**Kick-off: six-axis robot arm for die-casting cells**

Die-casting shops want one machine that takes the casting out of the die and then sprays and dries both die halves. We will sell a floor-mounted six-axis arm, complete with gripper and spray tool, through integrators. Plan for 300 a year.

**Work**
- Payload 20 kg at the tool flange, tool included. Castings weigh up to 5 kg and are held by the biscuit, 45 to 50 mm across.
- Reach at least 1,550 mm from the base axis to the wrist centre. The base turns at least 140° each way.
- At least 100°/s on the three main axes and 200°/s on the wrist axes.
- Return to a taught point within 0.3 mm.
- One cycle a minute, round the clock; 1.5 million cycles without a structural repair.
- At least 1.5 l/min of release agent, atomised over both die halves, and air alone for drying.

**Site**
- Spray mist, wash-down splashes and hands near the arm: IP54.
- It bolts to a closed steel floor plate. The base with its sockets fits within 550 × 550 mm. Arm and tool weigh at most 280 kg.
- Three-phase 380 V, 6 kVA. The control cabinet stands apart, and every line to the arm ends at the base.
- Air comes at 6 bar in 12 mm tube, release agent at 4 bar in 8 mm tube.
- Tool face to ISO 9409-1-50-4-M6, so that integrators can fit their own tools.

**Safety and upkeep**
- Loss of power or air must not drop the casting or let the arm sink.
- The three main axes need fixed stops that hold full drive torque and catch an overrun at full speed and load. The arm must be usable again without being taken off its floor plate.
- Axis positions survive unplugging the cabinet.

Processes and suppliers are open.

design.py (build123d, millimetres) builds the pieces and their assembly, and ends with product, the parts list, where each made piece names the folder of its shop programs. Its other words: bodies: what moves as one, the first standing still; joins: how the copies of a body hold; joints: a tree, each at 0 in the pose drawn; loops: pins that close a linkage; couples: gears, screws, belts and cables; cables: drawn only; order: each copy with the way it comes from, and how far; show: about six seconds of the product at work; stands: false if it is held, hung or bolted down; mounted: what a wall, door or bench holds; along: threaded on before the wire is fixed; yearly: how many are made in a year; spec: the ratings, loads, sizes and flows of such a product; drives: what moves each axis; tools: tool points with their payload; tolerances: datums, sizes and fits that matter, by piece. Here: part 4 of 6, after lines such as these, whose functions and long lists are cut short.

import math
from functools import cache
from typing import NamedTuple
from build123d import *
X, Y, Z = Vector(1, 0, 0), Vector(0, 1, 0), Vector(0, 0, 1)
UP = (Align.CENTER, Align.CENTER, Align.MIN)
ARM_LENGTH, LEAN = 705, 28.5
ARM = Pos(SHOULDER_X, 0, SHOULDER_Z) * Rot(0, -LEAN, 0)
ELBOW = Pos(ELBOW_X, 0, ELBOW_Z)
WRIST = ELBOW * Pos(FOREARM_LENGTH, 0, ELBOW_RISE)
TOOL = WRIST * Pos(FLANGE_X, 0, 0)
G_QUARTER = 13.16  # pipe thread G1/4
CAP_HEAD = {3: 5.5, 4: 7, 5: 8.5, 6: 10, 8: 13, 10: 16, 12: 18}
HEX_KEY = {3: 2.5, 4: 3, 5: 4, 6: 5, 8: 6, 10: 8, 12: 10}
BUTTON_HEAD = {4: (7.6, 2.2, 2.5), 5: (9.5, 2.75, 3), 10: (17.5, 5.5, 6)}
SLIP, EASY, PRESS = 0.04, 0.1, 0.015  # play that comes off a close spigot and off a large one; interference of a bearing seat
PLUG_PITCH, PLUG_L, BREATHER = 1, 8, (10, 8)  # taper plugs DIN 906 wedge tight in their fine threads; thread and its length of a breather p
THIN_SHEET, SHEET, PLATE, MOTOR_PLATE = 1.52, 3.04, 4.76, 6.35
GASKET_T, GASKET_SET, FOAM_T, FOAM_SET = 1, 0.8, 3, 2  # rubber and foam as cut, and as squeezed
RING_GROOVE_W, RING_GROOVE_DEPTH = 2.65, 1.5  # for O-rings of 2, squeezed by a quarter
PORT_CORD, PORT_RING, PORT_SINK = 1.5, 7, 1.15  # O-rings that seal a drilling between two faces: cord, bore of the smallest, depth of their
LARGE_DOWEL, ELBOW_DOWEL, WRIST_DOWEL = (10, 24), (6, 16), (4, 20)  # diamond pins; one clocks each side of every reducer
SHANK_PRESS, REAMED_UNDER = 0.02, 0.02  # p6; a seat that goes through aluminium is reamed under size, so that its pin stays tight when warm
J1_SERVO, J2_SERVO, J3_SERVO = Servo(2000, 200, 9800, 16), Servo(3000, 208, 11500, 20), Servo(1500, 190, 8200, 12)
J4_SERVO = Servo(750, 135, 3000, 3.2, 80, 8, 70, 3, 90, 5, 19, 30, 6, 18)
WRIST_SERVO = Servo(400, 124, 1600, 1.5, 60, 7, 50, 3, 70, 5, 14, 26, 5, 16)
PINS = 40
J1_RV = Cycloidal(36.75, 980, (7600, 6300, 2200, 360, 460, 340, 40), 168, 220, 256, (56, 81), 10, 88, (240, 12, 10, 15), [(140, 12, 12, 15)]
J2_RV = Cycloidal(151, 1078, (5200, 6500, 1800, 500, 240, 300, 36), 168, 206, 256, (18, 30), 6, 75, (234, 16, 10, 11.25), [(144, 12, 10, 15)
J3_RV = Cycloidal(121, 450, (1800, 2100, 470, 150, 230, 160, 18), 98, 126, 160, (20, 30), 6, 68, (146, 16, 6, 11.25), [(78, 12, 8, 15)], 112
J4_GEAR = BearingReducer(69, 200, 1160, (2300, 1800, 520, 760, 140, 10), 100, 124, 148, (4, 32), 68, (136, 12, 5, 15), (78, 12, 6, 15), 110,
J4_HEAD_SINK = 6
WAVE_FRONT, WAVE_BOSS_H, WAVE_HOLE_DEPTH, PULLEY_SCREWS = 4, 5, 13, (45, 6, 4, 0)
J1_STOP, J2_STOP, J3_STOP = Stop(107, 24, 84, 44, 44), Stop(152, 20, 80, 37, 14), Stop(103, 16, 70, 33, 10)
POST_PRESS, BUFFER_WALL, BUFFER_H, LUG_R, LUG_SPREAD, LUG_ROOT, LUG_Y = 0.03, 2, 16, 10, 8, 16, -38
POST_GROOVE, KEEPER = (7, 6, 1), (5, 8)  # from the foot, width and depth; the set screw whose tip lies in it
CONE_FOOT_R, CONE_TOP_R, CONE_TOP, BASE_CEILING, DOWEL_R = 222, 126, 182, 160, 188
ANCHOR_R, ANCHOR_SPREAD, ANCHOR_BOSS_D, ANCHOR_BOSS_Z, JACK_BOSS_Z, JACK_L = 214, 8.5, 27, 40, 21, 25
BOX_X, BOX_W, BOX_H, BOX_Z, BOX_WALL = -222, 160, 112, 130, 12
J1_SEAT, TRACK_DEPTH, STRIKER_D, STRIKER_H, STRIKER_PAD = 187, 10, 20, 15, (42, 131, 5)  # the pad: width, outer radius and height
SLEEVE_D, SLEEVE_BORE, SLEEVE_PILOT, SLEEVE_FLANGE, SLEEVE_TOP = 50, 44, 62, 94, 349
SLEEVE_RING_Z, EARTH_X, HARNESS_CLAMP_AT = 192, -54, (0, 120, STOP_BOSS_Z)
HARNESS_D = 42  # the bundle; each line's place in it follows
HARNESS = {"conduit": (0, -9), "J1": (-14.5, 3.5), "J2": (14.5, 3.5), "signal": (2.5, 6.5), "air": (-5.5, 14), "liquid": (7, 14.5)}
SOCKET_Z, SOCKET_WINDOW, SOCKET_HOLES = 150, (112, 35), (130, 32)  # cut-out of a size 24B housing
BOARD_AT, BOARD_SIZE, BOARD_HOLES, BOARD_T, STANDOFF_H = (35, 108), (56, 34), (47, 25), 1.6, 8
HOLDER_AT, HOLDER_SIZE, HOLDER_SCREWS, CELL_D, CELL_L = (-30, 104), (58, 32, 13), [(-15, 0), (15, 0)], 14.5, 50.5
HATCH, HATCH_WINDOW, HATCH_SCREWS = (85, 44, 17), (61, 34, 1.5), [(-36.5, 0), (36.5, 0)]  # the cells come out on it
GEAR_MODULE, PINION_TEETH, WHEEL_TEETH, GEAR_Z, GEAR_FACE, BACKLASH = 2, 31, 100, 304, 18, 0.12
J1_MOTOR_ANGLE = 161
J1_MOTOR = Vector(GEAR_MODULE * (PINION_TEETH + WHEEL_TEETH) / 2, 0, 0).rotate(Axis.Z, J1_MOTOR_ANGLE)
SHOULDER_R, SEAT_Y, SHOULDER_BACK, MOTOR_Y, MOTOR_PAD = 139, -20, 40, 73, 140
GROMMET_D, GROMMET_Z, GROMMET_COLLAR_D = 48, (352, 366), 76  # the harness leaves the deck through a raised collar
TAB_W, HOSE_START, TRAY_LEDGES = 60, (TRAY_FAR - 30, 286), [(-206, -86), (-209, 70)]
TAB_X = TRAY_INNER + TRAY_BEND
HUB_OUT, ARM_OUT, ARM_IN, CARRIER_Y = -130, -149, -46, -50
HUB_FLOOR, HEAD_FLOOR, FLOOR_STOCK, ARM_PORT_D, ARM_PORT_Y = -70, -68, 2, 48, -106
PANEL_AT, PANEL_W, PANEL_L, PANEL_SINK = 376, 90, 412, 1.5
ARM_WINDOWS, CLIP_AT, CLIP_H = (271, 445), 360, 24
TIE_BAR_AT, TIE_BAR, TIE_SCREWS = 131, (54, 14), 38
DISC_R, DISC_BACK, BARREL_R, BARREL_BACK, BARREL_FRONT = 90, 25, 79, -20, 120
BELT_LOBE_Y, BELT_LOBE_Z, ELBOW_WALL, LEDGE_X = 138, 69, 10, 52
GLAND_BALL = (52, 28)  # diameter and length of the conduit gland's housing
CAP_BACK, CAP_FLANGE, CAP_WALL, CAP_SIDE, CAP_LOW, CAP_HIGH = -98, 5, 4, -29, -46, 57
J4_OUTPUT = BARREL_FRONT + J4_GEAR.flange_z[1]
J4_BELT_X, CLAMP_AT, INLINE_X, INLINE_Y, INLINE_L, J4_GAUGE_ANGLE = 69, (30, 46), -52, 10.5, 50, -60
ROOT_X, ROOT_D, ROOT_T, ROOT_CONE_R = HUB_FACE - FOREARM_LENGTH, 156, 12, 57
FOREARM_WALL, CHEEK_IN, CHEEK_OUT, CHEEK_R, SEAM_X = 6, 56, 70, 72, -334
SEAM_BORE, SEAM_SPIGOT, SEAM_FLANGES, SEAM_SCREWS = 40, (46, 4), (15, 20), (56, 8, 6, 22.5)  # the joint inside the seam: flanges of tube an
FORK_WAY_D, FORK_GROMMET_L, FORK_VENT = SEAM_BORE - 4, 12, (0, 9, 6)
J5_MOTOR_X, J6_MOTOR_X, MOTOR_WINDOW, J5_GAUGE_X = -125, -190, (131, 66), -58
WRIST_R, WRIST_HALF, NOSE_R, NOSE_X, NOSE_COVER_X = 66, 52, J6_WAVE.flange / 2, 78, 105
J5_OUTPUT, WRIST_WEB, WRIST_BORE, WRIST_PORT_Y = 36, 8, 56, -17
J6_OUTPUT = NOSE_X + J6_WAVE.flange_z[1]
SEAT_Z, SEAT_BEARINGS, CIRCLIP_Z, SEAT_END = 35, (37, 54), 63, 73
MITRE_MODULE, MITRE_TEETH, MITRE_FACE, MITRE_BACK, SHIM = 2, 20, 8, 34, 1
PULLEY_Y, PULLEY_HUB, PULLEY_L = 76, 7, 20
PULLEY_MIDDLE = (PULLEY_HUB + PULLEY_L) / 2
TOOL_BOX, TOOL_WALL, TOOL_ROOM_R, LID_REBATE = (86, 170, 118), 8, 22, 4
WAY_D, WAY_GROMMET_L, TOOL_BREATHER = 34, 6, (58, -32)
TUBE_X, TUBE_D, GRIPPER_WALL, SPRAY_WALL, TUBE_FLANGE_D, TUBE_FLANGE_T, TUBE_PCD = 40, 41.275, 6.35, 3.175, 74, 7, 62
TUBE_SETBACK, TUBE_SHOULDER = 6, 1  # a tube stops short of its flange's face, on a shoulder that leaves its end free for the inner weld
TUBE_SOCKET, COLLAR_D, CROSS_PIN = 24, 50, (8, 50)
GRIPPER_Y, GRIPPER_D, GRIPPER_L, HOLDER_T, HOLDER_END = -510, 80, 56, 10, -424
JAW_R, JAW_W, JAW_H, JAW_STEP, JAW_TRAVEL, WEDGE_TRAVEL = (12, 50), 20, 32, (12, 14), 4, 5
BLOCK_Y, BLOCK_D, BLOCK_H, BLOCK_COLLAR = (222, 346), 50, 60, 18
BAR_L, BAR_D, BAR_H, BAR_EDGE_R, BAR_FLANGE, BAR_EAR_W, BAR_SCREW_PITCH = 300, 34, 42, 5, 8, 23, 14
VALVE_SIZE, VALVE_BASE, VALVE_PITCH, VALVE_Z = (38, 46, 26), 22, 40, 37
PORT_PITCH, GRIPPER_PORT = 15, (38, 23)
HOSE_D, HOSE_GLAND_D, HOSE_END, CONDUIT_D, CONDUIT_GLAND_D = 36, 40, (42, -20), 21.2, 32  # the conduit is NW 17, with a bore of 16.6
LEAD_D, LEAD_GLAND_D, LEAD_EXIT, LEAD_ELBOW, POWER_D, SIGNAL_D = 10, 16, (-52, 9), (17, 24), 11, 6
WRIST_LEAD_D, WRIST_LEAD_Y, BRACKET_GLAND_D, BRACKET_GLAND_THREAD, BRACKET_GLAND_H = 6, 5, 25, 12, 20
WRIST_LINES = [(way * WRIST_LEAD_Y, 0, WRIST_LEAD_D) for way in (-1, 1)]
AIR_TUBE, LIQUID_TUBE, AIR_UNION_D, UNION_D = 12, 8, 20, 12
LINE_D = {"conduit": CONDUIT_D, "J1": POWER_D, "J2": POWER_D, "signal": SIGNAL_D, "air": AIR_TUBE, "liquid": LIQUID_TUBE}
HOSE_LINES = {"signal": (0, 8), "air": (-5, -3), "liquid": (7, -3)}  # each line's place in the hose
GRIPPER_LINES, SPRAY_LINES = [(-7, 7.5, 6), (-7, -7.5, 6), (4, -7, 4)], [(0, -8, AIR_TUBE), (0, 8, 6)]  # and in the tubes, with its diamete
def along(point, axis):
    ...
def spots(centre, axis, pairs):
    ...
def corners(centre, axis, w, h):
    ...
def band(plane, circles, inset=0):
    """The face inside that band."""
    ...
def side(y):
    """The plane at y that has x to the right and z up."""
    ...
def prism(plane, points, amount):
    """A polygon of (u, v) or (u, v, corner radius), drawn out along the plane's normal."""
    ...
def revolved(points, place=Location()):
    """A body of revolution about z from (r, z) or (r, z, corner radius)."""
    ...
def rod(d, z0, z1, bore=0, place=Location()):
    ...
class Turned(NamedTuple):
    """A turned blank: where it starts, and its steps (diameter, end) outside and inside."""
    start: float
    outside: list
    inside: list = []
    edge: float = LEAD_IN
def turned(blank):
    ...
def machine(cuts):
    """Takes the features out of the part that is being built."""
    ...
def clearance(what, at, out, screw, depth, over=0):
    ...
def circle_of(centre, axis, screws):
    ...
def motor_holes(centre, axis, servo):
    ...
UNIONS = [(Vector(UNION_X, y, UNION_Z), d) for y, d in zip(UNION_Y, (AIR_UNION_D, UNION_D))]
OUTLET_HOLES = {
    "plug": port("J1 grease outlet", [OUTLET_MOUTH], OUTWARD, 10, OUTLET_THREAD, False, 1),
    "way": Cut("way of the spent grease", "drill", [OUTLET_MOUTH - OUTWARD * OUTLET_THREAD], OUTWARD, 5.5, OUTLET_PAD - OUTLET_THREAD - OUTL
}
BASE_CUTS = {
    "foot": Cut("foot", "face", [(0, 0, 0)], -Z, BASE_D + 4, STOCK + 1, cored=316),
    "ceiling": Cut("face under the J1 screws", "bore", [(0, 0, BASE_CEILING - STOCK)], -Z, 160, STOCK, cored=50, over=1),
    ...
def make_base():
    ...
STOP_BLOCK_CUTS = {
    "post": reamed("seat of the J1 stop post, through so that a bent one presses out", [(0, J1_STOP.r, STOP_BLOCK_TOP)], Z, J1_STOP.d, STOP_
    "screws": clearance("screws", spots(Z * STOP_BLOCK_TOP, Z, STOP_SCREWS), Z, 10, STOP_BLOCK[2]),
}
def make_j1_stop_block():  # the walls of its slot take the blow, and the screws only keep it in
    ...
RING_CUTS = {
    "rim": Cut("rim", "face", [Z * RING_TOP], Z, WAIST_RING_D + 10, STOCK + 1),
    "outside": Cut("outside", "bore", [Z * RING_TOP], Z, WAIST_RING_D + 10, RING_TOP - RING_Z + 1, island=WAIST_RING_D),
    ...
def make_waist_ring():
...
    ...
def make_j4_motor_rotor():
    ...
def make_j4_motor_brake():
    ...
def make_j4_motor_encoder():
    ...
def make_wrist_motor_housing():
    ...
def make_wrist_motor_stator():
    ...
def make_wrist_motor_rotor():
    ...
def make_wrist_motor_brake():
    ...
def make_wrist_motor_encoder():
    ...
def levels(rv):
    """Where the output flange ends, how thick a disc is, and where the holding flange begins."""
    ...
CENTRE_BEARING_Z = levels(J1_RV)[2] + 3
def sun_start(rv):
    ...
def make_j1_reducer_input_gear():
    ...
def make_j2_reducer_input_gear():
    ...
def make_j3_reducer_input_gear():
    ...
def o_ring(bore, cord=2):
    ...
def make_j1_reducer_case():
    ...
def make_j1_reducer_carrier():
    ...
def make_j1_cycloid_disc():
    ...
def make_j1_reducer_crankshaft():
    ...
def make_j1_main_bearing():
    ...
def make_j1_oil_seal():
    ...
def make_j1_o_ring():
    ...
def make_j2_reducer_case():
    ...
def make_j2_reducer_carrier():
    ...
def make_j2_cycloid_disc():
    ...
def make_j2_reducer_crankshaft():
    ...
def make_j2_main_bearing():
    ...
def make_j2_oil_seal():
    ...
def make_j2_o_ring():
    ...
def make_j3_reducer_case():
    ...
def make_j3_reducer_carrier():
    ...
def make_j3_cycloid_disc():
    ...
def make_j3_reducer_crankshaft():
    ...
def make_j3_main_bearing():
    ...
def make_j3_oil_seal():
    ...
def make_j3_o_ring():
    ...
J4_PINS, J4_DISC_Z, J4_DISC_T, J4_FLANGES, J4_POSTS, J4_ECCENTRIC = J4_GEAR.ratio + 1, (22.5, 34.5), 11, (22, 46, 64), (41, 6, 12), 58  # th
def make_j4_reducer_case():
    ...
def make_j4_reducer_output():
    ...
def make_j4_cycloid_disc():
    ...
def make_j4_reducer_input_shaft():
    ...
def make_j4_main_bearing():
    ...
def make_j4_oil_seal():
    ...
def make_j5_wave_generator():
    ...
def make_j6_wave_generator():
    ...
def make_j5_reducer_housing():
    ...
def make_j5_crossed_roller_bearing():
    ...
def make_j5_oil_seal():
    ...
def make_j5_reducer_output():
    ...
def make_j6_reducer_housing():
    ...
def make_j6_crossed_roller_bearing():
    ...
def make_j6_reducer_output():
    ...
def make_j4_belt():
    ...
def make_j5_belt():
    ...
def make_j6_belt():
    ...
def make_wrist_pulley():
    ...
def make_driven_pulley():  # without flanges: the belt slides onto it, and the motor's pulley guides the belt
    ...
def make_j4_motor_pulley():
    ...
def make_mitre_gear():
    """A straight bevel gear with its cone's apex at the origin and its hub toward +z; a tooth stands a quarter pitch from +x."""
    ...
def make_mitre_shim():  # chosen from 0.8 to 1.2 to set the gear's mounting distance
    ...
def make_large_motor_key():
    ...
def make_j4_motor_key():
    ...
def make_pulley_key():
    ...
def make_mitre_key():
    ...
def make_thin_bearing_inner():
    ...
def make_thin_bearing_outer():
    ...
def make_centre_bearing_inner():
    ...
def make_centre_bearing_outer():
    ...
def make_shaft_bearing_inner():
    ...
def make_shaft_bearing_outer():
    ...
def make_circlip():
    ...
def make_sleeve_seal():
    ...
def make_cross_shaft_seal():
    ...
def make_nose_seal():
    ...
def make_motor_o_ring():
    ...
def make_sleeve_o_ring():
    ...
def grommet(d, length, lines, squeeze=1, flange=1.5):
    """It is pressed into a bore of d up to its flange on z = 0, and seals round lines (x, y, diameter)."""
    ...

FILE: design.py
def make_harness_grommet():
    return grommet(GROMMET_D, GROMMET_Z[1] - GROMMET_Z[0], [(*HARNESS[line], d) for line, d in LINE_D.items()], 1, 3)


def make_hose_grommet():
    return grommet(HOSE_GLAND_D - 5, 8, [(*place, LINE_D[line]) for line, place in HOSE_LINES.items()])


def make_gripper_grommet():
    return grommet(WAY_D, WAY_GROMMET_L, [(x, -z, d) for x, z, d in GRIPPER_LINES])


def make_holder_grommet():
    return grommet(WAY_D, WAY_GROMMET_L, GRIPPER_LINES)


def make_spray_grommet():
    return grommet(WAY_D, WAY_GROMMET_L, SPRAY_LINES)


def make_fork_grommet():  # it grips the wrist leads, and the fork breathes through its third hole
    return grommet(FORK_WAY_D, FORK_GROMMET_L, [*WRIST_LINES, FORK_VENT])


def make_breather_plug():
    d, length = BREATHER
    with BuildPart() as breather:
        add([rod(d, -length, 0), revolved([(0, 0), (7, 0), (7, 5, 1.5), (0, 5)])])
        add([rod(4, -length, 0), hexagon(5, 2, 5)], mode=Mode.SUBTRACT)
    return breather.part


def make_edge_ring():
    inner, grip, outer = SLEEVE_BORE / 2, SLEEVE_D / 2 - 0.7, SLEEVE_D / 2 + 1.5
    return revolved([(grip, -5), (outer, -5), (outer, 3, 2), (inner, 3, 2), (inner, 0), (grip, 0)])


def make_earth_lug():
    with BuildPart() as lug:
        extrude(band(Plane.XY, [(0, 0, 6), (12, 0, 2.4)]), 1)
        add(rod(6.7, 13, 24, place=along((0, 0, 3.35), X)))
        add(rod(6.4, 0, 1), mode=Mode.SUBTRACT)
    return lug.part


def make_inline_plug():
    return turned(Turned(0, [(14, 14), (19, 36), (14, INLINE_L)], edge=1))


def make_bar_o_ring():
    return o_ring(AIR_RING, PORT_CORD)


def make_port_o_ring():
    return o_ring(PORT_RING, PORT_CORD)


def make_nozzle_o_ring():
    return o_ring(NOZZLE_RING, PORT_CORD)


def stop_buffer(stop):
    return rod(stop.d + 2 * BUFFER_WALL, stop.free - BUFFER_H, stop.free, stop.d - 0.6)


def make_j1_stop_buffer():
    return stop_buffer(J1_STOP)


def make_j2_stop_buffer():
    return stop_buffer(J2_STOP)


def make_j3_stop_buffer():
    return stop_buffer(J3_STOP)


def dowel(d, length):
    return turned(Turned(0, [(d, length)], edge=d / 10))


def diamond_pin(d, length):
    """Beside a close spigot it only sets the angle: its head is relieved toward x, which points to the joint's axis."""
    shank, land = length / 2 - 2, d / 5
    with BuildPart() as pin:
        add(turned(Turned(0, [(d - SLIP, length)], edge=d / 10)))
        with BuildSketch():
            Polygon(*[(a * u, b * v) for a, b in ((1, 1), (-1, -1)) for u, v in ((d / 3, 0), (land / 2, d / 2), (-land / 2, d / 2))], align=None)
        extrude(amount=length, mode=Mode.INTERSECT)
        add(dowel(d + SHANK_PRESS, shank))
    return pin.part


def make_tool_dowel():
    return dowel(6, 16)


def make_large_dowel():
    return diamond_pin(*LARGE_DOWEL)


def make_elbow_dowel():
    return diamond_pin(*ELBOW_DOWEL)


def make_wrist_dowel():
    return diamond_pin(*WRIST_DOWEL)


def make_cross_pin():
    d, length = CROSS_PIN
    with BuildPart() as pin:
        add(turned(Turned(0, [(d, length)], [(d - 3, length)], 0.4)))
        Box(d, 0.6, length, align=(Align.MIN, Align.CENTER, Align.MIN), mode=Mode.SUBTRACT)
    return pin.part


def make_gauge_plug():
    return turned(Turned(-8, [(7, 0), (10, 2)], edge=0.7))


def hexagon(across_flats, z0, z1):
    with BuildPart() as body:
        with BuildSketch(Plane.XY.offset(z0)):
            RegularPolygon(across_flats / 2, 6, major_radius=False)
        extrude(amount=z1 - z0)
    return body.part


def gland(thread, hose):
    """A conduit gland that seats on z = 0, its thread toward -z."""
    with BuildPart() as body:
        add([rod(thread, -15, 0), hexagon(thread + 8, 0, 7), revolved([(0, 7), (thread / 2 + 4, 7), (hose / 2 + 2, 20, 1), (0, 20)])])
        add([rod(thread - 5, -15, 5), rod(hose + 0.4, 5, 20)], mode=Mode.SUBTRACT)
    return body.part


def gland_nut(thread):
    with BuildPart() as nut:
        add(hexagon(thread + 7, 0, 6))
        add(rod(thread, 0, 6), mode=Mode.SUBTRACT)
    return nut.part


def make_hose_gland():
    return gland(HOSE_GLAND_D, HOSE_D)


def make_hose_gland_nut():
    return gland_nut(HOSE_GLAND_D)


def make_conduit_gland():
    """A gland with a ball joint in a round housing, which lets the conduit swing with J3."""
    across_ball, length = GLAND_BALL
    with BuildPart() as body:
        add(gland(CONDUIT_GLAND_D, CONDUIT_D))
        add(revolved([(CONDUIT_D / 2 + 0.2, 7), (across_ball / 2, 7, 1), (across_ball / 2, length - 6, 5), (CONDUIT_D / 2 + 4, length, 1), (CONDUIT_D / 2 + 0.2, length)]))
    return body.part


def make_conduit_gland_nut():
    return gland_nut(CONDUIT_GLAND_D)


def make_lead_gland():
    """An elbow gland, whose mouth looks along +x."""
    height, mouth = LEAD_ELBOW
    with BuildPart() as body:
        add([rod(LEAD_GLAND_D, -15, 0), hexagon(LEAD_GLAND_D + 8, 0, 7), revolved([(0, 7), (10, 7), (10, height + 10, 6), (0, height + 10)]), rod(17, 0, mouth, place=along(Z * height, X))])
        add([rod(LEAD_GLAND_D - 5, -15, height + 6), rod(LEAD_D + 0.4, 0, mouth, place=along(Z * height, X))], mode=Mode.SUBTRACT)
    return body.part


def make_lead_gland_nut():
    return gland_nut(LEAD_GLAND_D)


def make_bracket_gland():  # its halves close round the wrist leads, and squeeze them in their insert
    with BuildPart() as body:
        add([rod(BRACKET_GLAND_D, -BRACKET_GLAND_THREAD, 0, BRACKET_GLAND_D - 5), hexagon(BRACKET_GLAND_D + 7, 0, 7), turned(Turned(7, [(BRACKET_GLAND_D + 4, BRACKET_GLAND_H)], edge=1))])
        add([rod(line, 0, BRACKET_GLAND_H, place=Pos(x, y, 0)) for x, y, line in WRIST_LINES], mode=Mode.SUBTRACT)
    return body.part


def make_bracket_gland_nut():
    return gland_nut(BRACKET_GLAND_D)


CLAMP_H = 28


def clamp(hose, height, play=0.4):
    with BuildPart() as body:
        add([rod(8, -9, 0), rod(14, 0, height - (hose + play) / 2 - 0.8), rod(hose + play + 3.6, -7, 7, place=along((0, 0, height), X))])
        add(rod(hose + play, -12, 12, place=along((0, 0, height), X)), mode=Mode.SUBTRACT)
    return body.part


def make_hose_clamp():  # the hose slides in it, and draws its slack from the loop beside the upper arm
    return clamp(HOSE_D, CLAMP_H, 2)


def make_harness_clamp():
    return clamp(HARNESS_D, CLAMP_H)


def make_conduit_clamp():
    return clamp(CONDUIT_D, CLIP_H)


def union(thread, line):
    with BuildPart() as body:
        add([rod(thread, -16, 0), hexagon(thread + 2, 0, 5), rod(thread + 1, 5, 16)])
        add([rod(0.75 * line, -16, 16), rod(line + 0.1, -16, -4), rod(line + 0.1, 4, 16)], mode=Mode.SUBTRACT)
    return body.part


def make_bulkhead_union():
    return union(UNION_D, LIQUID_TUBE)


def make_air_union():
    return union(AIR_UNION_D, AIR_TUBE)


def make_main_connector():
    with BuildPart() as housing:
        extrude(band(Plane.XY, centred(140, 43, 4)), 4)
        extrude(band(Plane.XY, centred(120, 41, 5)), 27)
        extrude(band(Plane.XY, centred(104, 34, 3)), 14, dir=-Z)  # frame of the six modules
        extrude(band(Plane.XY.offset(14), centred(114, 35, 3)), 14, dir=Z, mode=Mode.SUBTRACT)
        with Locations((0, 22, 20), (0, -22, 20)):  # latches
            Box(96, 3, 16)
        machine({"screws": clearance("screws", corners((0, 0, 4), Z, *SOCKET_HOLES), Z, 4, 4)})
    return housing.part


CELL_OFFSET, CELL_Z = 7.75, 11


def make_cell_holder():
    with BuildPart() as holder:
        Box(*HOLDER_SIZE, align=UP)
        add([rod(CELL_D, -CELL_L / 2, CELL_L / 2, place=along((0, s * CELL_OFFSET, CELL_Z), X)) for s in (-1, 1)], mode=Mode.SUBTRACT)
        with Locations((0, 0, 2)):
            Box(40, 7, 12, align=UP, mode=Mode.SUBTRACT)
        machine({"screws": clearance("screws", spots(Z * 2, Z, HOLDER_SCREWS), Z, 3, 2)})
    return holder.part


def make_backup_cell():
    return rod(CELL_D, -CELL_L / 2, CELL_L / 2)


def make_board_pillar():
    with BuildPart() as pillar:
        add([hexagon(5.5, 0, STANDOFF_H), rod(3, -3, 0)])
        add(rod(3, 2, STANDOFF_H), mode=Mode.SUBTRACT)
    return pillar.part


def valve(stations):
    """Solenoid valves on one block, the first at the origin and the rest toward +x."""
    w, h, d = VALVE_SIZE
    places = [k * VALVE_PITCH for k in range(stations)]
    with BuildPart() as block:
        with Locations((places[-1] / 2, 0, 0)):
            Box(w + places[-1], d, VALVE_BASE, align=UP)
        with Locations(*[(x, 0, 0) for x in places]):
            Box(15, d, h, align=UP)  # coils
        machine({"screws": clearance("screws", [(x + s * 12, 0, VALVE_BASE) for x in places for s in (-1, 1)], Z, 4, VALVE_BASE)})
    return block.part


def make_air_valve_block():
    return valve(2)


def make_liquid_valve():
    return valve(1)


def make_push_in_fitting():
    with BuildPart() as fitting:
        add([rod(6, -5, 0), turned(Turned(0, [(10, 16)]))])
        add([hexagon(3, -5, 4), rod(6.1, 4, 16)], mode=Mode.SUBTRACT)
    return fitting.part


def make_air_fitting():
    with BuildPart() as fitting:
        add([rod(G_QUARTER, -7, 0), turned(Turned(0, [(20, 26)]))])
        add([hexagon(8, -7, 6), rod(AIR_TUBE + 0.1, 6, 26)], mode=Mode.SUBTRACT)
    return fitting.part


# ---------------------------------------------------------------- bought: three-jaw air gripper, its back on z = 0

JAW_ANGLES, SLIDE_W, SLIDE_Z, FIN_T, WEDGE_PIN = (90, 210, 330), 14, 38, 4, (17, 44)
GRIPPER_PORTS = [Vector(GRIPPER_PORT[0], way * PORT_PITCH / 2, GRIPPER_PORT[1]) for way in (1, -1)]
WEDGE_WAY = Vector(JAW_TRAVEL, 0, -WEDGE_TRAVEL).normalized()


def make_gripper_body():
    with BuildPart() as body:
        add(turned(Turned(0, [(GRIPPER_D, GRIPPER_L)], edge=1)))
        add([rod(54.1, 4, 24), rod(14.1, 24, GRIPPER_L)], mode=Mode.SUBTRACT)
        with PolarLocations(0, 3, JAW_ANGLES[0]):
            with Locations((GRIPPER_D / 4 + 1, 0, SLIDE_Z)):  # T-slots of the slides
                Box(GRIPPER_D / 2, SLIDE_W + 0.1, GRIPPER_L, align=UP, mode=Mode.SUBTRACT)
                Box(GRIPPER_D / 2, SLIDE_W + 6.1, 5.1, align=UP, mode=Mode.SUBTRACT)
            with Locations((14, 0, 26)):
                Box(26, FIN_T + 1, 14, align=UP, mode=Mode.SUBTRACT)
        with PolarLocations(GRIPPER_D / 2, 6, 30):  # grooves for the jaw switches
            Box(6, 4, 2 * SLIDE_Z - 4, mode=Mode.SUBTRACT)
        add([rod(6, 0, 14, place=Pos(p)) for p in circle_of((0, 0, 0), Z, GRIPPER_SCREWS)], mode=Mode.SUBTRACT)
        with Locations((GRIPPER_D / 2, 0, GRIPPER_PORT[1])):  # flat of the air ports
            Box(GRIPPER_D - 2 * GRIPPER_PORT[0], 28, 14, mode=Mode.SUBTRACT)
        add([rod(6, -7, 0, place=along(p, X)) for p in GRIPPER_PORTS], mode=Mode.SUBTRACT)
    return body.part


def make_gripper_piston():
    pin = Vector(WEDGE_PIN[0], 0, WEDGE_PIN[1])
    with BuildPart() as fin:
        with BuildSketch(Plane.XZ):
            with Locations((15, WEDGE_PIN[1] - 2.5)):
                Rectangle(22, 20)
            with Locations((pin.X, pin.Z)):
                SlotCenterToCenter(2 * math.hypot(JAW_TRAVEL, WEDGE_TRAVEL), 3.1, rotation=-math.degrees(math.atan2(WEDGE_TRAVEL, JAW_TRAVEL)), mode=Mode.SUBTRACT)
        extrude(amount=FIN_T / 2, both=True)
    with BuildPart() as piston:
        add([rod(54, 4 + WEDGE_TRAVEL, 24 - WEDGE_TRAVEL), rod(14, 10, 50)])
        with PolarLocations(0, 3, JAW_ANGLES[0]):
            add(fin.part)
    return piston.part


def make_gripper_slide():
    start, end, top = 13, JAW_R[1] - 2, GRIPPER_L + 1
    with BuildPart() as slide:
        with Locations(((start + end) / 2, 0, SLIDE_Z + 0.05)):
            Box(end - start, SLIDE_W, top - SLIDE_Z - 0.05, align=UP)
            Box(end - start, SLIDE_W + 6, 5, align=UP)
        add(prism(side(FIN_T / 2 + 0.3), [(start, SLIDE_Z), (31, SLIDE_Z), (31, 48), (27, 52), (27, top), (start, top)], FIN_T + 0.6), mode=Mode.SUBTRACT)
        add(rod(3, -SLIDE_W / 2, SLIDE_W / 2, place=along((WEDGE_PIN[0], 0, WEDGE_PIN[1]), Y)))
        add([rod(5, top - 9, top, place=Pos(r + 1, 0, 0)) for r in JAW_SCREWS], mode=Mode.SUBTRACT)
    return slide.part


# ---------------------------------------------------------------- bought: screws

@cache
def screw(standard, d, length):
    """A screw that bears on z = 0; a set screw or a taper plug has its top there."""
    shank = [(0, -length), (d / 2 - 0.5, -length), (d / 2, 0.5 - length), (d / 2, 0)]
    with BuildPart() as body:
        if standard == "ISO4762":
            top, key = d, HEX_KEY[d]
            add(revolved(shank + [(CAP_HEAD[d] / 2, 0), (CAP_HEAD[d] / 2, 0.9 * d), (CAP_HEAD[d] / 2 - 0.1 * d, d), (0, d)]))
        elif standard == "ISO7380":
            head, top, key = BUTTON_HEAD[d]
            add(revolved(shank + [(head / 2, 0), (head / 2, 0.15 * top), (0.44 * head, 0.5 * top), (0.62 * key, top), (0, top)]))
        elif standard == "ISO4017":
            top, key = 0, 0
            add([revolved(shank + [(0, 0)]), hexagon(1.5 * d, 0, 0.625 * d)])
        else:
            top, key = 0, d // 2
            add(revolved(shank + [(0, 0)]))
        if key:
            add(hexagon(key, top - 0.5 * min(d, top or length), top), mode=Mode.SUBTRACT)
    return body.part


# ---------------------------------------------------------------- where things stand

def spun(place, angle):
    return place * Rot(0, 0, angle)


J1, J2, J3 = along(Z * J1_SEAT, Z), along(SHOULDER + Y * CARRIER_Y, Y), ELBOW * along(Y * CARRIER_Y, Y)
J4, J5, J6 = ELBOW * along(BARREL + X * J4_OUTPUT, -X), WRIST * along(Y * J5_OUTPUT, Y), WRIST * along(X * J6_OUTPUT, -X)
CYCLOIDALS = {"J1": (J1_RV, J1, 0), "J2": (J2_RV, J2, -LEAN), "J3": (J3_RV, J3, -LEAN)}  # with the carrier's angle in its case
J4_AXIS, J6_AXIS, CROSS = ELBOW * along(BARREL, X), WRIST * along((0, 0, 0), X), WRIST * along((0, 0, 0), -Y)
MOTORS = {
    "J1": along(J1_PAD, Z), "J2": spun(along(SHOULDER + Y * MOTOR_Y, Y), 180), "J3": spun(ELBOW * along(Y * MOTOR_Y, Y), 90),
    "J4": spun(ELBOW * along(J4_MOTOR + X * (LEDGE_X - MOTOR_PLATE), -X), 180),
    "J5": WRIST * along((J5_MOTOR_X, CHEEK_OUT, 0), -Y), "J6": spun(WRIST * along((J6_MOTOR_X, -CHEEK_OUT, 0), Y), 180)}
PINION_ANGLE = J1_MOTOR_ANGLE + 180 + (180 + J1_MOTOR_ANGLE * WHEEL_TEETH) / PINION_TEETH  # a gap of the pinion takes a tooth of the wheel
ROTORS = {**MOTORS, "J1": spun(MOTORS["J1"], PINION_ANGLE), "J2": spun(MOTORS["J2"], 180), "J3": spun(MOTORS["J3"], -90), "J4": spun(MOTORS["J4"], 180), "J6": spun(MOTORS["J6"], 180)}
PINION_AT = spun(Pos(J1_MOTOR), PINION_ANGLE)
J4_MOTOR_PULLEY = ELBOW * along(J4_MOTOR + X * (J4_BELT_X - PULLEY_MIDDLE), X)
PULLEYS = [WRIST * along((x, way * PULLEY_Y, 0), Y * way) for x, way in ((J5_MOTOR_X, 1), (0, 1), (J6_MOTOR_X, -1), (0, -1))]
PULLEY_KEYS = [ROTORS["J5"] * Pos(0, 0, servo_keyway(WRIST_SERVO)[3]), PULLEYS[1] * Pos(0, 0, PULLEY_L / 2), ROTORS["J6"] * Pos(0, 0, servo_keyway(WRIST_SERVO)[3]), PULLEYS[3] * Pos(0, 0, PULLEY_L / 2)]
MITRES = [CROSS, J6_AXIS]
COVERS = [WRIST * along(Y * (way * CHEEK_OUT), Y * way) for way in (1, -1)]
PLATE_X = BOX_X - GASKET_SET - PLATE
CONNECTOR_PLATE = along((PLATE_X, 0, BOX_Z), X)
SOCKET = along((PLATE_X, 0, SOCKET_Z), -X)
BOARD, HOLDER = along((PLATE_X + PLATE + STANDOFF_H, *BOARD_AT), X), along((PLATE_X - GASKET_SET, *HOLDER_AT), X)
EARTH = spun(along((EARTH_X, 0, BASE_CEILING), -Z), 180)
TUBES = [TOOL * along((TUBE_X, way * BOX_HIGH.Y, 0), Y * way) for way in (-1, 1)]
BLOCK, BAR = TOOL * Pos(TUBE_X, 0, 0), TOOL * Pos(TUBE_X, BLOCK_Y[1], 0)
GRIPPER = TOOL * along((HOLDER_T, GRIPPER_Y, 0), X)
JAWS = [spun(GRIPPER, angle) for angle in JAW_ANGLES]
JAW_SEAT = Pos(0, 0, GRIPPER_L + 1)
HOSE_GLANDS = [(along((TAB_X, *HOSE_START), -X), SHEET), (TOOL * along((*HOSE_END, -BOX_HIGH.Z), -Z), TOOL_WALL)]
CONDUIT_GLAND = ELBOW * along(BARREL + X * CAP_BACK, -X)
J4_PLATE = ELBOW * along(J4_MOTOR + X * LEDGE_X, -X)
BRACKET_X, FORK_GROMMET_X = LEDGE_X - MOTOR_PLATE - SHEET, SEAM_X + SEAM_FLANGES[1]
BRACKET_GLAND = ELBOW * along(BARREL + X * BRACKET_X, -X)
CLAMP = spun(ELBOW * along(ELBOW_CUTS["clamp"].at[0], Y), 8)
LEAD_GLAND = spun(ELBOW * along(BARREL + (*LEAD_EXIT, CAP_LOW), -Z), 240)
CLIP = ARM * along((0, ARM_IN, CLIP_AT), Y)
AIR_UNION, LIQUID_UNION = (along(at, -X) for at, _ in UNIONS)
POST_PLACES = {"J1": along(STOP_BLOCK_CUTS["post"].at[0], Z), **{joint: ARM * along(ARM_CUTS[f"{joint} post"].at[0], Y) for joint in POSTS}}
J4_DISCS = [spun(J4 * Pos(way * J4_GEAR.throw, 0, z), 90 - 90 * way) for way, z in zip((1, -1), J4_DISC_Z)]
NOZZLE_PLACES = [BAR * along(p, X * way) for way in (1, -1) for p in nozzle_seats(way)]
SEALED = Pos(0, 0, -PORT_SINK / 2)
HERE = Location()


def crank_places(joint):
    rv, place, angle = CYCLOIDALS[joint]
    return [spun(spun(place, angle) * Pos(way * rv.crank_r, 0, 0), -PINS * angle) for way in (1, -1)]


def disc_places(joint):
    (rv, _, angle), crank = CYCLOIDALS[joint], crank_places(joint)[0]
    first, disc, _ = levels(rv)
    return [spun(spun(crank * Pos(way * rv.throw, 0, z), PINS * angle) * Pos(-rv.crank_r, 0, 0), 90 - 90 * way) for way, z in ((1, first + 0.5), (-1, first + 1 + disc))]


def bearing_places(joint):
    rv, place, _ = CYCLOIDALS[joint]
    return [place * Pos(0, 0, z) for z in (levels(rv)[0] - 10, levels(rv)[2])]


def on(frame, cut, grip=0, way=1):
    """The places of screws that go into a row of holes through so much metal."""
    return [frame * along(Vector(p) + cut.out * (grip * way), cut.out * way) for p in cut.at]


def sunk(frame, cut):
    """The place of a dowel that stands on the floor of its hole."""
    return on(frame, cut, -cut.depth)[0]


def motor_screws(joint, servo):
    return [MOTORS[joint] * Pos(p) for p in motor_holes(Z * servo.flange, Z, servo)]


def over_key(place, shaft, key, z, length):
    return place * along((shaft / 2 + 0.4 * key + length, 0, z), X)


LARGE_DOWELS = [sunk(HERE, BASE_CUTS["dowel"]), spun(sunk(HERE, TURRET_CUTS["J1 dowel"]), J1_RV.case_dowel), sunk(HERE, TURRET_CUTS["J2 dowel"]), sunk(ARM, ARM_CUTS["J2 dowel"]),
                spun(sunk(HERE, RING_CUTS["dowel"]), J1_RV.case_dowel)]
ELBOW_DOWELS = [sunk(ARM, ARM_CUTS["J3 dowel"]), sunk(ELBOW, ELBOW_CUTS["J3 dowel"]), sunk(ELBOW, ELBOW_CUTS["J4 dowel"]), *on(J4_AXIS, J4_HUB_CUTS["output dowel"], 2, -1),
                spun(sunk(J4_AXIS, J4_HUB_CUTS["forearm dowel"]), ROOT_DOWEL)]
WRIST_DOWELS = [sunk(WRIST, FOREARM_CUTS["J5 dowel"]), *on(WRIST, WRIST_CUTS["J5 dowel"], -WRIST_WEB), sunk(WRIST, WRIST_CUTS["J6 dowel"]), sunk(J6_AXIS, TOOL_FLANGE_CUTS["output dowel"]),
                sunk(WRIST, FOREARM_CUTS["seam dowel"])]
CROSS_PINS = on(TOOL, HOLDER_CUTS["pin"], 0, -1) + on(BLOCK, SPRAY_BLOCK_CUTS["pin"], 0, -1)

# Every screw and stud goes in with medium thread lock; plugs, nozzles and the flanges of the wrist's gear room get sealant.
# The jacking bolts only level the base; its eight M16 floor bolts and its dowels belong to the site.
CAP, BUTTON, SET, TAPER = "ISO4762", "ISO7380", "ISO4026", "DIN906"

SCREWS = {  # standard, thread, length, places
    "J1 case screw": (CAP, 10, 80, on(HERE, RING_CUTS["screws"])),
    "Stop block screw": (CAP, 10, 55, on(HERE, STOP_BLOCK_CUTS["screws"])),
    "J1 carrier screw": (CAP, 12, 45, on(HERE, BASE_CUTS["carrier"], J1_SEAT - BASE_CEILING, -1)),
    "Centre gear screw": (CAP, 6, 12, on(HERE, WHEEL_CUTS["screws"], 6)),
    "Sleeve screw": (CAP, 6, 16, on(HERE, BASE_CUTS["sleeve screws"], 6)),
    "Jacking bolt": ("ISO4017", 16, JACK_L, on(HERE, BASE_CUTS["jacks"], JACK_L, -1)),
    "Earth screw": (CAP, 6, 10, on(HERE, BASE_CUTS["earth"], 1)),
    "Base grease plug": (TAPER, 10, PLUG_L, on(HERE, OUTLET_HOLES["plug"], -0.5)),
    "Connector plate screw": (BUTTON, 5, 16, on(HERE, BASE_CUTS["box screws"], BOX_X - PLATE_X)),
    "Connector screw": (CAP, 4, 8, [SOCKET * Pos(p) for p in corners(Z * 4, Z, *SOCKET_HOLES)]),
    "Board screw": (CAP, 3, 6, [BOARD * Pos(p) for p in corners(Z * BOARD_T, Z, *BOARD_HOLES)]),
    "Holder screw": (CAP, 3, 6, [HOLDER * Pos(x, y, 2) for x, y in HOLDER_SCREWS]),
    "Hatch screw": (CAP, 4, 10, [HOLDER * along((x, y, -PLATE), -Z) for x, y in HATCH_SCREWS]),
    "Pinion screw": (CAP, 6, 35, [PINION_AT * along(Z * (PINION.start - 5), -Z)]),
    "J1 motor screw": (CAP, 8, 25, motor_screws("J1", J1_SERVO)),
    "Tray screw with thread lock": (BUTTON, 10, 16, on(HERE, TURRET_CUTS["tray"], SHEET) + on(HERE, TURRET_CUTS["tray top"], SHEET)),
    "Turret grease plug": (TAPER, 10, PLUG_L, on(HERE, TURRET_CUTS["J1 grease"]) + on(HERE, TURRET_CUTS["J2 grease"])),
    "J2 case screw": (CAP, 10, 30, on(HERE, TURRET_CUTS["J2 case"], 12)),
    "J2 carrier screw": (CAP, 10, 40, on(ARM, ARM_CUTS["J2 screws"], CARRIER_Y - HUB_FLOOR, -1)),
    "J2 input screw": (CAP, 6, 25, [J2 * along(Z * sun_start(J2_RV), -Z)]),
    "J2 motor screw": (CAP, 8, 25, motor_screws("J2", J2_SERVO)),
    "Post set screw": (SET, *KEEPER, [p for hole in KEEPER_HOLES.values() for p in on(ARM, hole, KEEPER[1] - hole.depth + 1 - POST_GROOVE[2])]),
    "Panel screw": (BUTTON, 5, 8, on(ARM, ARM_CUTS["panel screws"], THIN_SHEET)),
    "Tie bar screw": (BUTTON, 5, 10, on(ARM, ARM_CUTS["tie"], SHEET)),
    "Carrier grease plug": (TAPER, 10, PLUG_L, [place * along((0, 0, 0), -Z) for place in (J2, J3)]),
    "J3 case screw": (CAP, 6, 25, on(ELBOW, ELBOW_CUTS["J3 case"], 10)),
    "J3 carrier screw": (CAP, 8, 35, on(ARM, ARM_CUTS["J3 screws"], CARRIER_Y - HEAD_FLOOR, -1)),
    "J3 input screw": (CAP, 6, 35, [J3 * along(Z * sun_start(J3_RV), -Z)]),
    "J3 motor screw": (CAP, 8, 25, motor_screws("J3", J3_SERVO)),
    "Elbow grease plug": (TAPER, 10, PLUG_L, on(ELBOW, ELBOW_CUTS["grease"])),
    "Barrel plug": (TAPER, 8, PLUG_L, on(ELBOW, ELBOW_CUTS["barrel"], -0.5)),
    "J4 case screw": (CAP, 5, 35, on(ELBOW, ELBOW_CUTS["J4 case"], J4_GEAR.flange_z[1] - J4_GEAR.flange_z[0] - J4_HEAD_SINK)),
    "J4 output screw": (CAP, 6, 20, on(J4_AXIS, J4_HUB_CUTS["output"])),
    "J4 pulley screw": (CAP, 4, 25, on(J4_AXIS, J4_PULLEY_CUTS["screws"])),
    "J4 motor screw": (CAP, 5, 14, motor_screws("J4", J4_SERVO)),
    "J4 plate screw": (CAP, 5, 16, on(ELBOW, LEDGE_HOLES["plate"], MOTOR_PLATE)),
    "Bracket screw with thread lock": (CAP, 4, 8, on(J4_PLATE, J4_PLATE_CUTS["bracket"], SHEET)),
    "J4 set screw": (SET, 4, 5, [over_key(J4_MOTOR_PULLEY, J4_SERVO.shaft, J4_SERVO.key, 4, 5)]),
    "Rear cap screw": (CAP, 4, 12, on(ELBOW, ELBOW_CUTS["cap"], CAP_FLANGE + GASKET_SET)),
    "Forearm screw": (CAP, 8, 25, on(J4_AXIS, J4_HUB_CUTS["forearm"], ROOT_T)),
    "Seam screw": (CAP, SEAM_SCREWS[2], 30, on(WRIST, FOREARM_CUTS["seam screws"], SEAM_FLANGES[0])),
    "J5 case screw": (CAP, 4, 16, on(WRIST, FOREARM_CUTS["J5 case"], 8)),
    "J5 output screw": (CAP, 5, 20, on(WRIST, WRIST_CUTS["J5 screws"], WRIST_WEB, -1)),
    "J5 motor screw": (CAP, 5, 12, motor_screws("J5", WRIST_SERVO)),
    "J6 motor screw": (CAP, 5, 12, motor_screws("J6", WRIST_SERVO)),
    "Wrist plate screw": (CAP, 5, 14, on(WRIST, FOREARM_CUTS["J5 plate"], MOTOR_PLATE) + on(WRIST, FOREARM_CUTS["J6 plate"], MOTOR_PLATE)),
    "Pulley set screw": (SET, 4, 5, [over_key(place, 14, 5, 4, 5) for place in PULLEYS]),
    "Mitre set screw": (SET, 4, 5, [over_key(place, 12, 4, MITRE_KEY_Z + 3, 5) for place in MITRES]),
    "Bearing seat screw": (CAP, 4, 20, on(CROSS, BEARING_SEAT_CUTS["screws"])),
    "Wrist grease plug": (TAPER, 10, PLUG_L, [p for hole in WRIST_PORTS.values() for p in on(WRIST, hole, -0.5)]),
    "J6 case screw": (CAP, 4, 30, on(J6_AXIS, NOSE_COVER_CUTS["screws"])),
    "J6 output screw": (CAP, 4, 25, on(J6_AXIS, TOOL_FLANGE_CUTS["screws"], FLANGE_GRIP, -1)),
    "Cover screw": (CAP, 4, 25, [p for cover in COVERS for p in on(cover * Pos(0, 0, GASKET_SET), COVER_CUTS["screws"])]),
    "Tool screw": (CAP, 6, 16, on(J6_AXIS, TOOL_FLANGE_CUTS["tool"], TOOL_WALL)),
    "Valve screw": (CAP, 4, 30, [TOOL * along(Vector(p) + X * VALVE_BASE, X) for p in VALVE_SCREWS]),
    "Tube screw": (CAP, 5, 16, [p for tube in TUBES for p in on(tube, TUBE_FLANGE_CUTS["screws"])]),
    "Lid screw": (BUTTON, 4, 10, on(TOOL, TOOL_BOX_CUTS["lid"], SHEET)),
    "Block lid screw": (BUTTON, 4, 10, on(BLOCK, SPRAY_BLOCK_CUTS["lid"], THIN_SHEET)),
    "Block lock screw": (SET, 6, 8, [BLOCK * along((0, BLOCK_Y[0] + 7, -TUBE_D / 2 - 8), -Z)]),
    "Bar screw": (CAP, 4, 16, on(BLOCK, SPRAY_BLOCK_CUTS["bar"], BAR_FLANGE)),
    "Liquid gallery plug": (TAPER, 8, PLUG_L, on(BAR, NOZZLE_BAR_CUTS["liquid plug"], -PLUG_SINK)),
    "Holder lock screw": (SET, 6, 16, [TOOL * along((TUBE_X - TUBE_D / 2 - 16, HOLDER_LOCK_Y, 0), -X)]),
    "Gripper screw": (CAP, 6, 20, on(TOOL, HOLDER_CUTS["screws"])),
    "Jaw screw": (CAP, 5, 20, [p for jaw in JAWS for p in on(jaw * JAW_SEAT, JAW_CUTS["screws"], JAW_H - 20, -1)]),
}


def screws(name):
    *size, places = SCREWS[name]
    return [place * screw(*size) for place in places]


def copies(piece, places):
    return [place * piece for place in places]


def make_bar_plug():
    return screw(TAPER, 14, 10)


if __name__ == "__main__":
    assembly = Compound(children=[
        make_base(),  # Base-1
        make_turret(),  # Turret-1
        ARM * make_upper_arm(),  # Upper arm-1
        ELBOW * make_elbow_housing(),  # Elbow housing-1
        make_waist_ring(),  # Waist ring-1
        WRIST * make_forearm_tube(),  # Forearm tube-1
        WRIST * make_forearm(),  # Forearm-1
        WRIST * make_wrist_body(),  # Wrist body-1
        make_j1_cable_sleeve(),  # J1 cable sleeve-1
        make_j1_centre_gear(),  # J1 centre gear-1
        PINION_AT * make_j1_pinion(),  # J1 pinion-1
        PINION_AT * Pos(0, 0, PINION.start - 5) * make_pinion_end_plate(),  # Pinion end plate-1
        CONNECTOR_PLATE * make_connector_plate(),  # Connector plate-1
        along((BOX_X, 0, BOX_Z), -X) * make_connector_gasket(),  # Connector gasket-1
        HOLDER * Pos(0, 0, -PLATE) * make_battery_hatch(),  # Battery hatch-1
        HOLDER * Pos(0, 0, GASKET_SET - GASKET_T) * make_hatch_gasket(),  # Hatch gasket-1
        BOARD * make_battery_board(),  # Battery board-1
        make_hose_tray(),  # Hose tray-1
        make_j1_stop_block(),  # J1 stop block-1
        POST_PLACES["J1"] * make_j1_stop_post(),  # J1 stop post-1
        POST_PLACES["J2"] * make_j2_stop_post(),  # J2 stop post-1
        POST_PLACES["J3"] * make_j3_stop_post(),  # J3 stop post-1
        ARM * along((0, ARM_OUT + 1, TIE_BAR_AT), -Y) * make_tie_bar(),  # Tie bar-1
        ARM * along((0, PANEL_Y, PANEL_AT), -Y) * make_name_panel(),  # Name panel-1
        ELBOW * make_rear_cap(),  # Rear cap-1
        J4_AXIS * Pos(0, 0, BARREL_BACK + GASKET_SET - GASKET_T) * make_cap_gasket(),  # Cap gasket-1
        J4_AXIS * make_j4_hub(),  # J4 hub-1
        J4_AXIS * make_j4_cable_sleeve(),  # J4 cable sleeve-1
        J4_AXIS * make_j4_hollow_pulley(),  # J4 hollow pulley-1
        J4_PLATE * make_j4_motor_plate(),  # J4 motor plate-1
        J4_PLATE * Pos(0, 0, MOTOR_PLATE) * make_cable_bracket(),  # Cable bracket-1
        *copies(make_wrist_motor_plate(), [COVERS[0] * Pos(J5_MOTOR_X, 0, 0), COVERS[1] * Pos(J6_MOTOR_X, 0, 0)]),  # Wrist motor plate
        *copies(make_cover_gasket(), COVERS),  # Cover gasket
        *copies(make_fork_cover(), [cover * Pos(0, 0, GASKET_SET) for cover in COVERS]),  # Fork cover
        CROSS * make_wrist_bearing_seat(),  # Wrist bearing seat-1
        CROSS * make_cross_shaft(),  # Cross shaft-1
        J6_AXIS * make_nose_cover(),  # Nose cover-1
        J6_AXIS * make_tool_flange(),  # Tool flange-1
        TOOL * along((0, 0, 0), X) * make_centring_ring(),  # Centring ring-1
        TOOL * make_tool_box(),  # Tool box-1
        TOOL * along(X * TOOL_BOX[0], X) * make_tool_box_lid(),  # Tool box lid-1
        TOOL * along(X * (TOOL_BOX[0] - FOAM_SET), X) * make_lid_gasket(),  # Lid gasket-1
        *copies(make_tube_flange(), TUBES),  # Tube flange
        TUBES[0] * Pos(0, 0, TUBE_SETBACK) * make_gripper_tube(),  # Gripper tube-1
        TUBES[1] * Pos(0, 0, TUBE_SETBACK) * make_spray_tube(),  # Spray tube-1
        TOOL * make_gripper_holder(),  # Gripper holder-1
        *copies(make_gripper_jaw(), [jaw * JAW_SEAT for jaw in JAWS]),  # Gripper jaw
        BLOCK * make_spray_block(),  # Spray block-1
        BLOCK * along((BLOCK_D / 2, BLOCK_MIDDLE, 0), X) * make_spray_block_lid(),  # Spray block lid-1
        BAR * make_nozzle_bar(),  # Nozzle bar-1
        *copies(make_nozzle(), NOZZLE_PLACES),  # Nozzle
        MOTORS["J1"] * make_j1_motor_housing(),  # J1 motor housing-1
        MOTORS["J1"] * make_j1_motor_stator(),  # J1 motor stator-1
        ROTORS["J1"] * make_j1_motor_rotor(),  # J1 motor rotor-1
        MOTORS["J1"] * make_j1_motor_brake(),  # J1 motor brake-1
        MOTORS["J1"] * make_j1_motor_encoder(),  # J1 motor encoder-1
        MOTORS["J2"] * make_j2_motor_housing(),  # J2 motor housing-1
        MOTORS["J2"] * make_j2_motor_stator(),  # J2 motor stator-1
        ROTORS["J2"] * make_j2_motor_rotor(),  # J2 motor rotor-1
        MOTORS["J2"] * make_j2_motor_brake(),  # J2 motor brake-1
        MOTORS["J2"] * make_j2_motor_encoder(),  # J2 motor encoder-1
        MOTORS["J3"] * make_j3_motor_housing(),  # J3 motor housing-1
        MOTORS["J3"] * make_j3_motor_stator(),  # J3 motor stator-1
        ROTORS["J3"] * make_j3_motor_rotor(),  # J3 motor rotor-1
        MOTORS["J3"] * make_j3_motor_brake(),  # J3 motor brake-1
        MOTORS["J3"] * make_j3_motor_encoder(),  # J3 motor encoder-1
        MOTORS["J4"] * make_j4_motor_housing(),  # J4 motor housing-1
        MOTORS["J4"] * make_j4_motor_stator(),  # J4 motor stator-1
        ROTORS["J4"] * make_j4_motor_rotor(),  # J4 motor rotor-1
        MOTORS["J4"] * make_j4_motor_brake(),  # J4 motor brake-1
        MOTORS["J4"] * make_j4_motor_encoder(),  # J4 motor encoder-1
        *copies(make_wrist_motor_housing(), [MOTORS["J5"], MOTORS["J6"]]),  # Wrist motor housing
        *copies(make_wrist_motor_stator(), [MOTORS["J5"], MOTORS["J6"]]),  # Wrist motor stator
        *copies(make_wrist_motor_rotor(), [ROTORS["J5"], ROTORS["J6"]]),  # Wrist motor rotor
        *copies(make_wrist_motor_brake(), [MOTORS["J5"], MOTORS["J6"]]),  # Wrist motor brake
        *copies(make_wrist_motor_encoder(), [MOTORS["J5"], MOTORS["J6"]]),  # Wrist motor encoder
        J1 * make_j1_reducer_case(),  # J1 reducer case-1
        J1 * make_j1_reducer_carrier(),  # J1 reducer carrier-1
        J1 * make_j1_reducer_input_gear(),  # J1 reducer input gear-1
        *copies(make_j1_cycloid_disc(), disc_places("J1")),  # J1 cycloid disc
        *copies(make_j1_reducer_crankshaft(), crank_places("J1")),  # J1 reducer crankshaft
        *copies(make_j1_main_bearing(), bearing_places("J1")),  # J1 main bearing
        J1 * Pos(0, 0, J1_RV.front + 1) * make_j1_oil_seal(),  # J1 oil seal-1
        J1 * Pos(0, 0, J1_RV.flange_z[1] + 3.3) * make_j1_o_ring(),  # J1 O-ring-1
        J2 * make_j2_reducer_case(),  # J2 reducer case-1
        spun(J2, -LEAN) * make_j2_reducer_carrier(),  # J2 reducer carrier-1
        J2 * make_j2_reducer_input_gear(),  # J2 reducer input gear-1
        *copies(make_j2_cycloid_disc(), disc_places("J2")),  # J2 cycloid disc
        *copies(make_j2_reducer_crankshaft(), crank_places("J2")),  # J2 reducer crankshaft
        *copies(make_j2_main_bearing(), bearing_places("J2")),  # J2 main bearing
        J2 * Pos(0, 0, J2_RV.front + 1) * make_j2_oil_seal(),  # J2 oil seal-1
        J2 * Pos(0, 0, J2_RV.flange_z[1] + 3.3) * make_j2_o_ring(),  # J2 O-ring-1
        J3 * make_j3_reducer_case(),  # J3 reducer case-1
        spun(J3, -LEAN) * make_j3_reducer_carrier(),  # J3 reducer carrier-1
        J3 * make_j3_reducer_input_gear(),  # J3 reducer input gear-1
        *copies(make_j3_cycloid_disc(), disc_places("J3")),  # J3 cycloid disc
        *copies(make_j3_reducer_crankshaft(), crank_places("J3")),  # J3 reducer crankshaft
        *copies(make_j3_main_bearing(), bearing_places("J3")),  # J3 main bearing
        J3 * Pos(0, 0, J3_RV.front + 1) * make_j3_oil_seal(),  # J3 oil seal-1
        J3 * Pos(0, 0, J3_RV.flange_z[1] + 3.3) * make_j3_o_ring(),  # J3 O-ring-1
        J4 * make_j4_reducer_case(),  # J4 reducer case-1
        J4 * make_j4_reducer_output(),  # J4 reducer output-1
        J4 * make_j4_reducer_input_shaft(),  # J4 reducer input shaft-1
        *copies(make_j4_cycloid_disc(), J4_DISCS),  # J4 cycloid disc
        *copies(make_j4_main_bearing(), [J4 * Pos(0, 0, z) for z in (J4_FLANGES[0] - 10, J4_FLANGES[1])]),  # J4 main bearing
        *copies(make_j4_oil_seal(), [J4 * Pos(0, 0, J4_GEAR.flange_z[0] + 1), J4 * along(Z * (J4_FLANGES[2] - 1), -Z)]),  # J4 oil seal
        J5 * make_j5_reducer_housing(),  # J5 reducer housing-1
        J5 * make_j5_crossed_roller_bearing(),  # J5 crossed roller bearing-1
        J5 * Pos(0, 0, WAVE_FRONT) * make_j5_oil_seal(),  # J5 oil seal-1
        J5 * make_j5_reducer_output(),  # J5 reducer output-1
        J5 * make_j5_wave_generator(),  # J5 wave generator-1
        J6 * make_j6_reducer_housing(),  # J6 reducer housing-1
        J6 * make_j6_crossed_roller_bearing(),  # J6 crossed roller bearing-1
        J6 * make_j6_reducer_output(),  # J6 reducer output-1
        J6 * make_j6_wave_generator(),  # J6 wave generator-1
        *copies(make_large_motor_key(), [ROTORS[joint] for joint in ("J1", "J2", "J3")]),  # Large motor key
        *copies(make_motor_o_ring(), [MOTORS[joint] * Pos(0, 0, -2.3) for joint in ("J1", "J2", "J3")]),  # Motor O-ring
        ROTORS["J4"] * make_j4_motor_key(),  # J4 motor key-1
        J4_MOTOR_PULLEY * make_j4_motor_pulley(),  # J4 motor pulley-1
        J4_AXIS * Pos(0, 0, J4_BELT_X) * make_j4_belt(),  # J4 belt-1
        PULLEYS[0] * Pos(0, 0, PULLEY_MIDDLE) * make_j5_belt(),  # J5 belt-1
        PULLEYS[2] * Pos(0, 0, PULLEY_MIDDLE) * make_j6_belt(),  # J6 belt-1
        *copies(make_wrist_pulley(), PULLEYS[::2]),  # Wrist pulley
        *copies(make_driven_pulley(), PULLEYS[1::2]),  # Driven pulley
        *copies(make_pulley_key(), PULLEY_KEYS),  # Pulley key
        *copies(make_mitre_gear(), MITRES),  # Mitre gear
        *copies(make_mitre_key(), MITRES),  # Mitre key

        *copies(make_mitre_shim(), [place * Pos(0, 0, MITRE_BACK) for place in MITRES]),  # Mitre shim
        J1 * Pos(0, 0, CENTRE_BEARING_Z) * make_centre_bearing_inner(),  # Centre bearing inner ring-1
        J1 * Pos(0, 0, CENTRE_BEARING_Z) * make_centre_bearing_outer(),  # Centre bearing outer ring-1
        *copies(make_thin_bearing_inner(), [Pos(0, 0, GEAR_BEARING_Z), CROSS * Pos(0, 0, CHEEK_OUT - 10)]),  # Thin bearing inner ring
        *copies(make_thin_bearing_outer(), [Pos(0, 0, GEAR_BEARING_Z), CROSS * Pos(0, 0, CHEEK_OUT - 10)]),  # Thin bearing outer ring
        *copies(make_shaft_bearing_inner(), [CROSS * Pos(0, 0, z) for z in SEAT_BEARINGS]),  # Shaft bearing inner ring
        *copies(make_shaft_bearing_outer(), [CROSS * Pos(0, 0, z) for z in SEAT_BEARINGS]),  # Shaft bearing outer ring
        CROSS * Pos(0, 0, CIRCLIP_Z + 0.05) * make_circlip(),  # Circlip-1
        CROSS * along(Z * SEAT_END, -Z) * make_cross_shaft_seal(),  # Cross shaft seal-1
        J6_AXIS * along(Z * NOSE_COVER_X, -Z) * make_nose_seal(),  # Nose seal-1
        along(Z * (SLEEVE_SEAL_Z + 8), -Z) * make_sleeve_seal(),  # Sleeve seal-1
        Pos(0, 0, SLEEVE_RING_Z + RING_GROOVE_W / 2) * make_sleeve_o_ring(),  # Sleeve O-ring-1
        Pos(0, 0, GROMMET_Z[1]) * make_harness_grommet(),  # Harness grommet-1
        along((TAB_X + 15, *HOSE_START), X) * make_hose_grommet(),  # Hose grommet-1
        TOOL * along((TUBE_X, TOOL_WALL - BOX_HIGH.Y, 0), Y) * make_gripper_grommet(),  # Gripper grommet-1
        TOOL * along((TUBE_X, POST_Y, 0), -Y) * make_holder_grommet(),  # Holder grommet-1
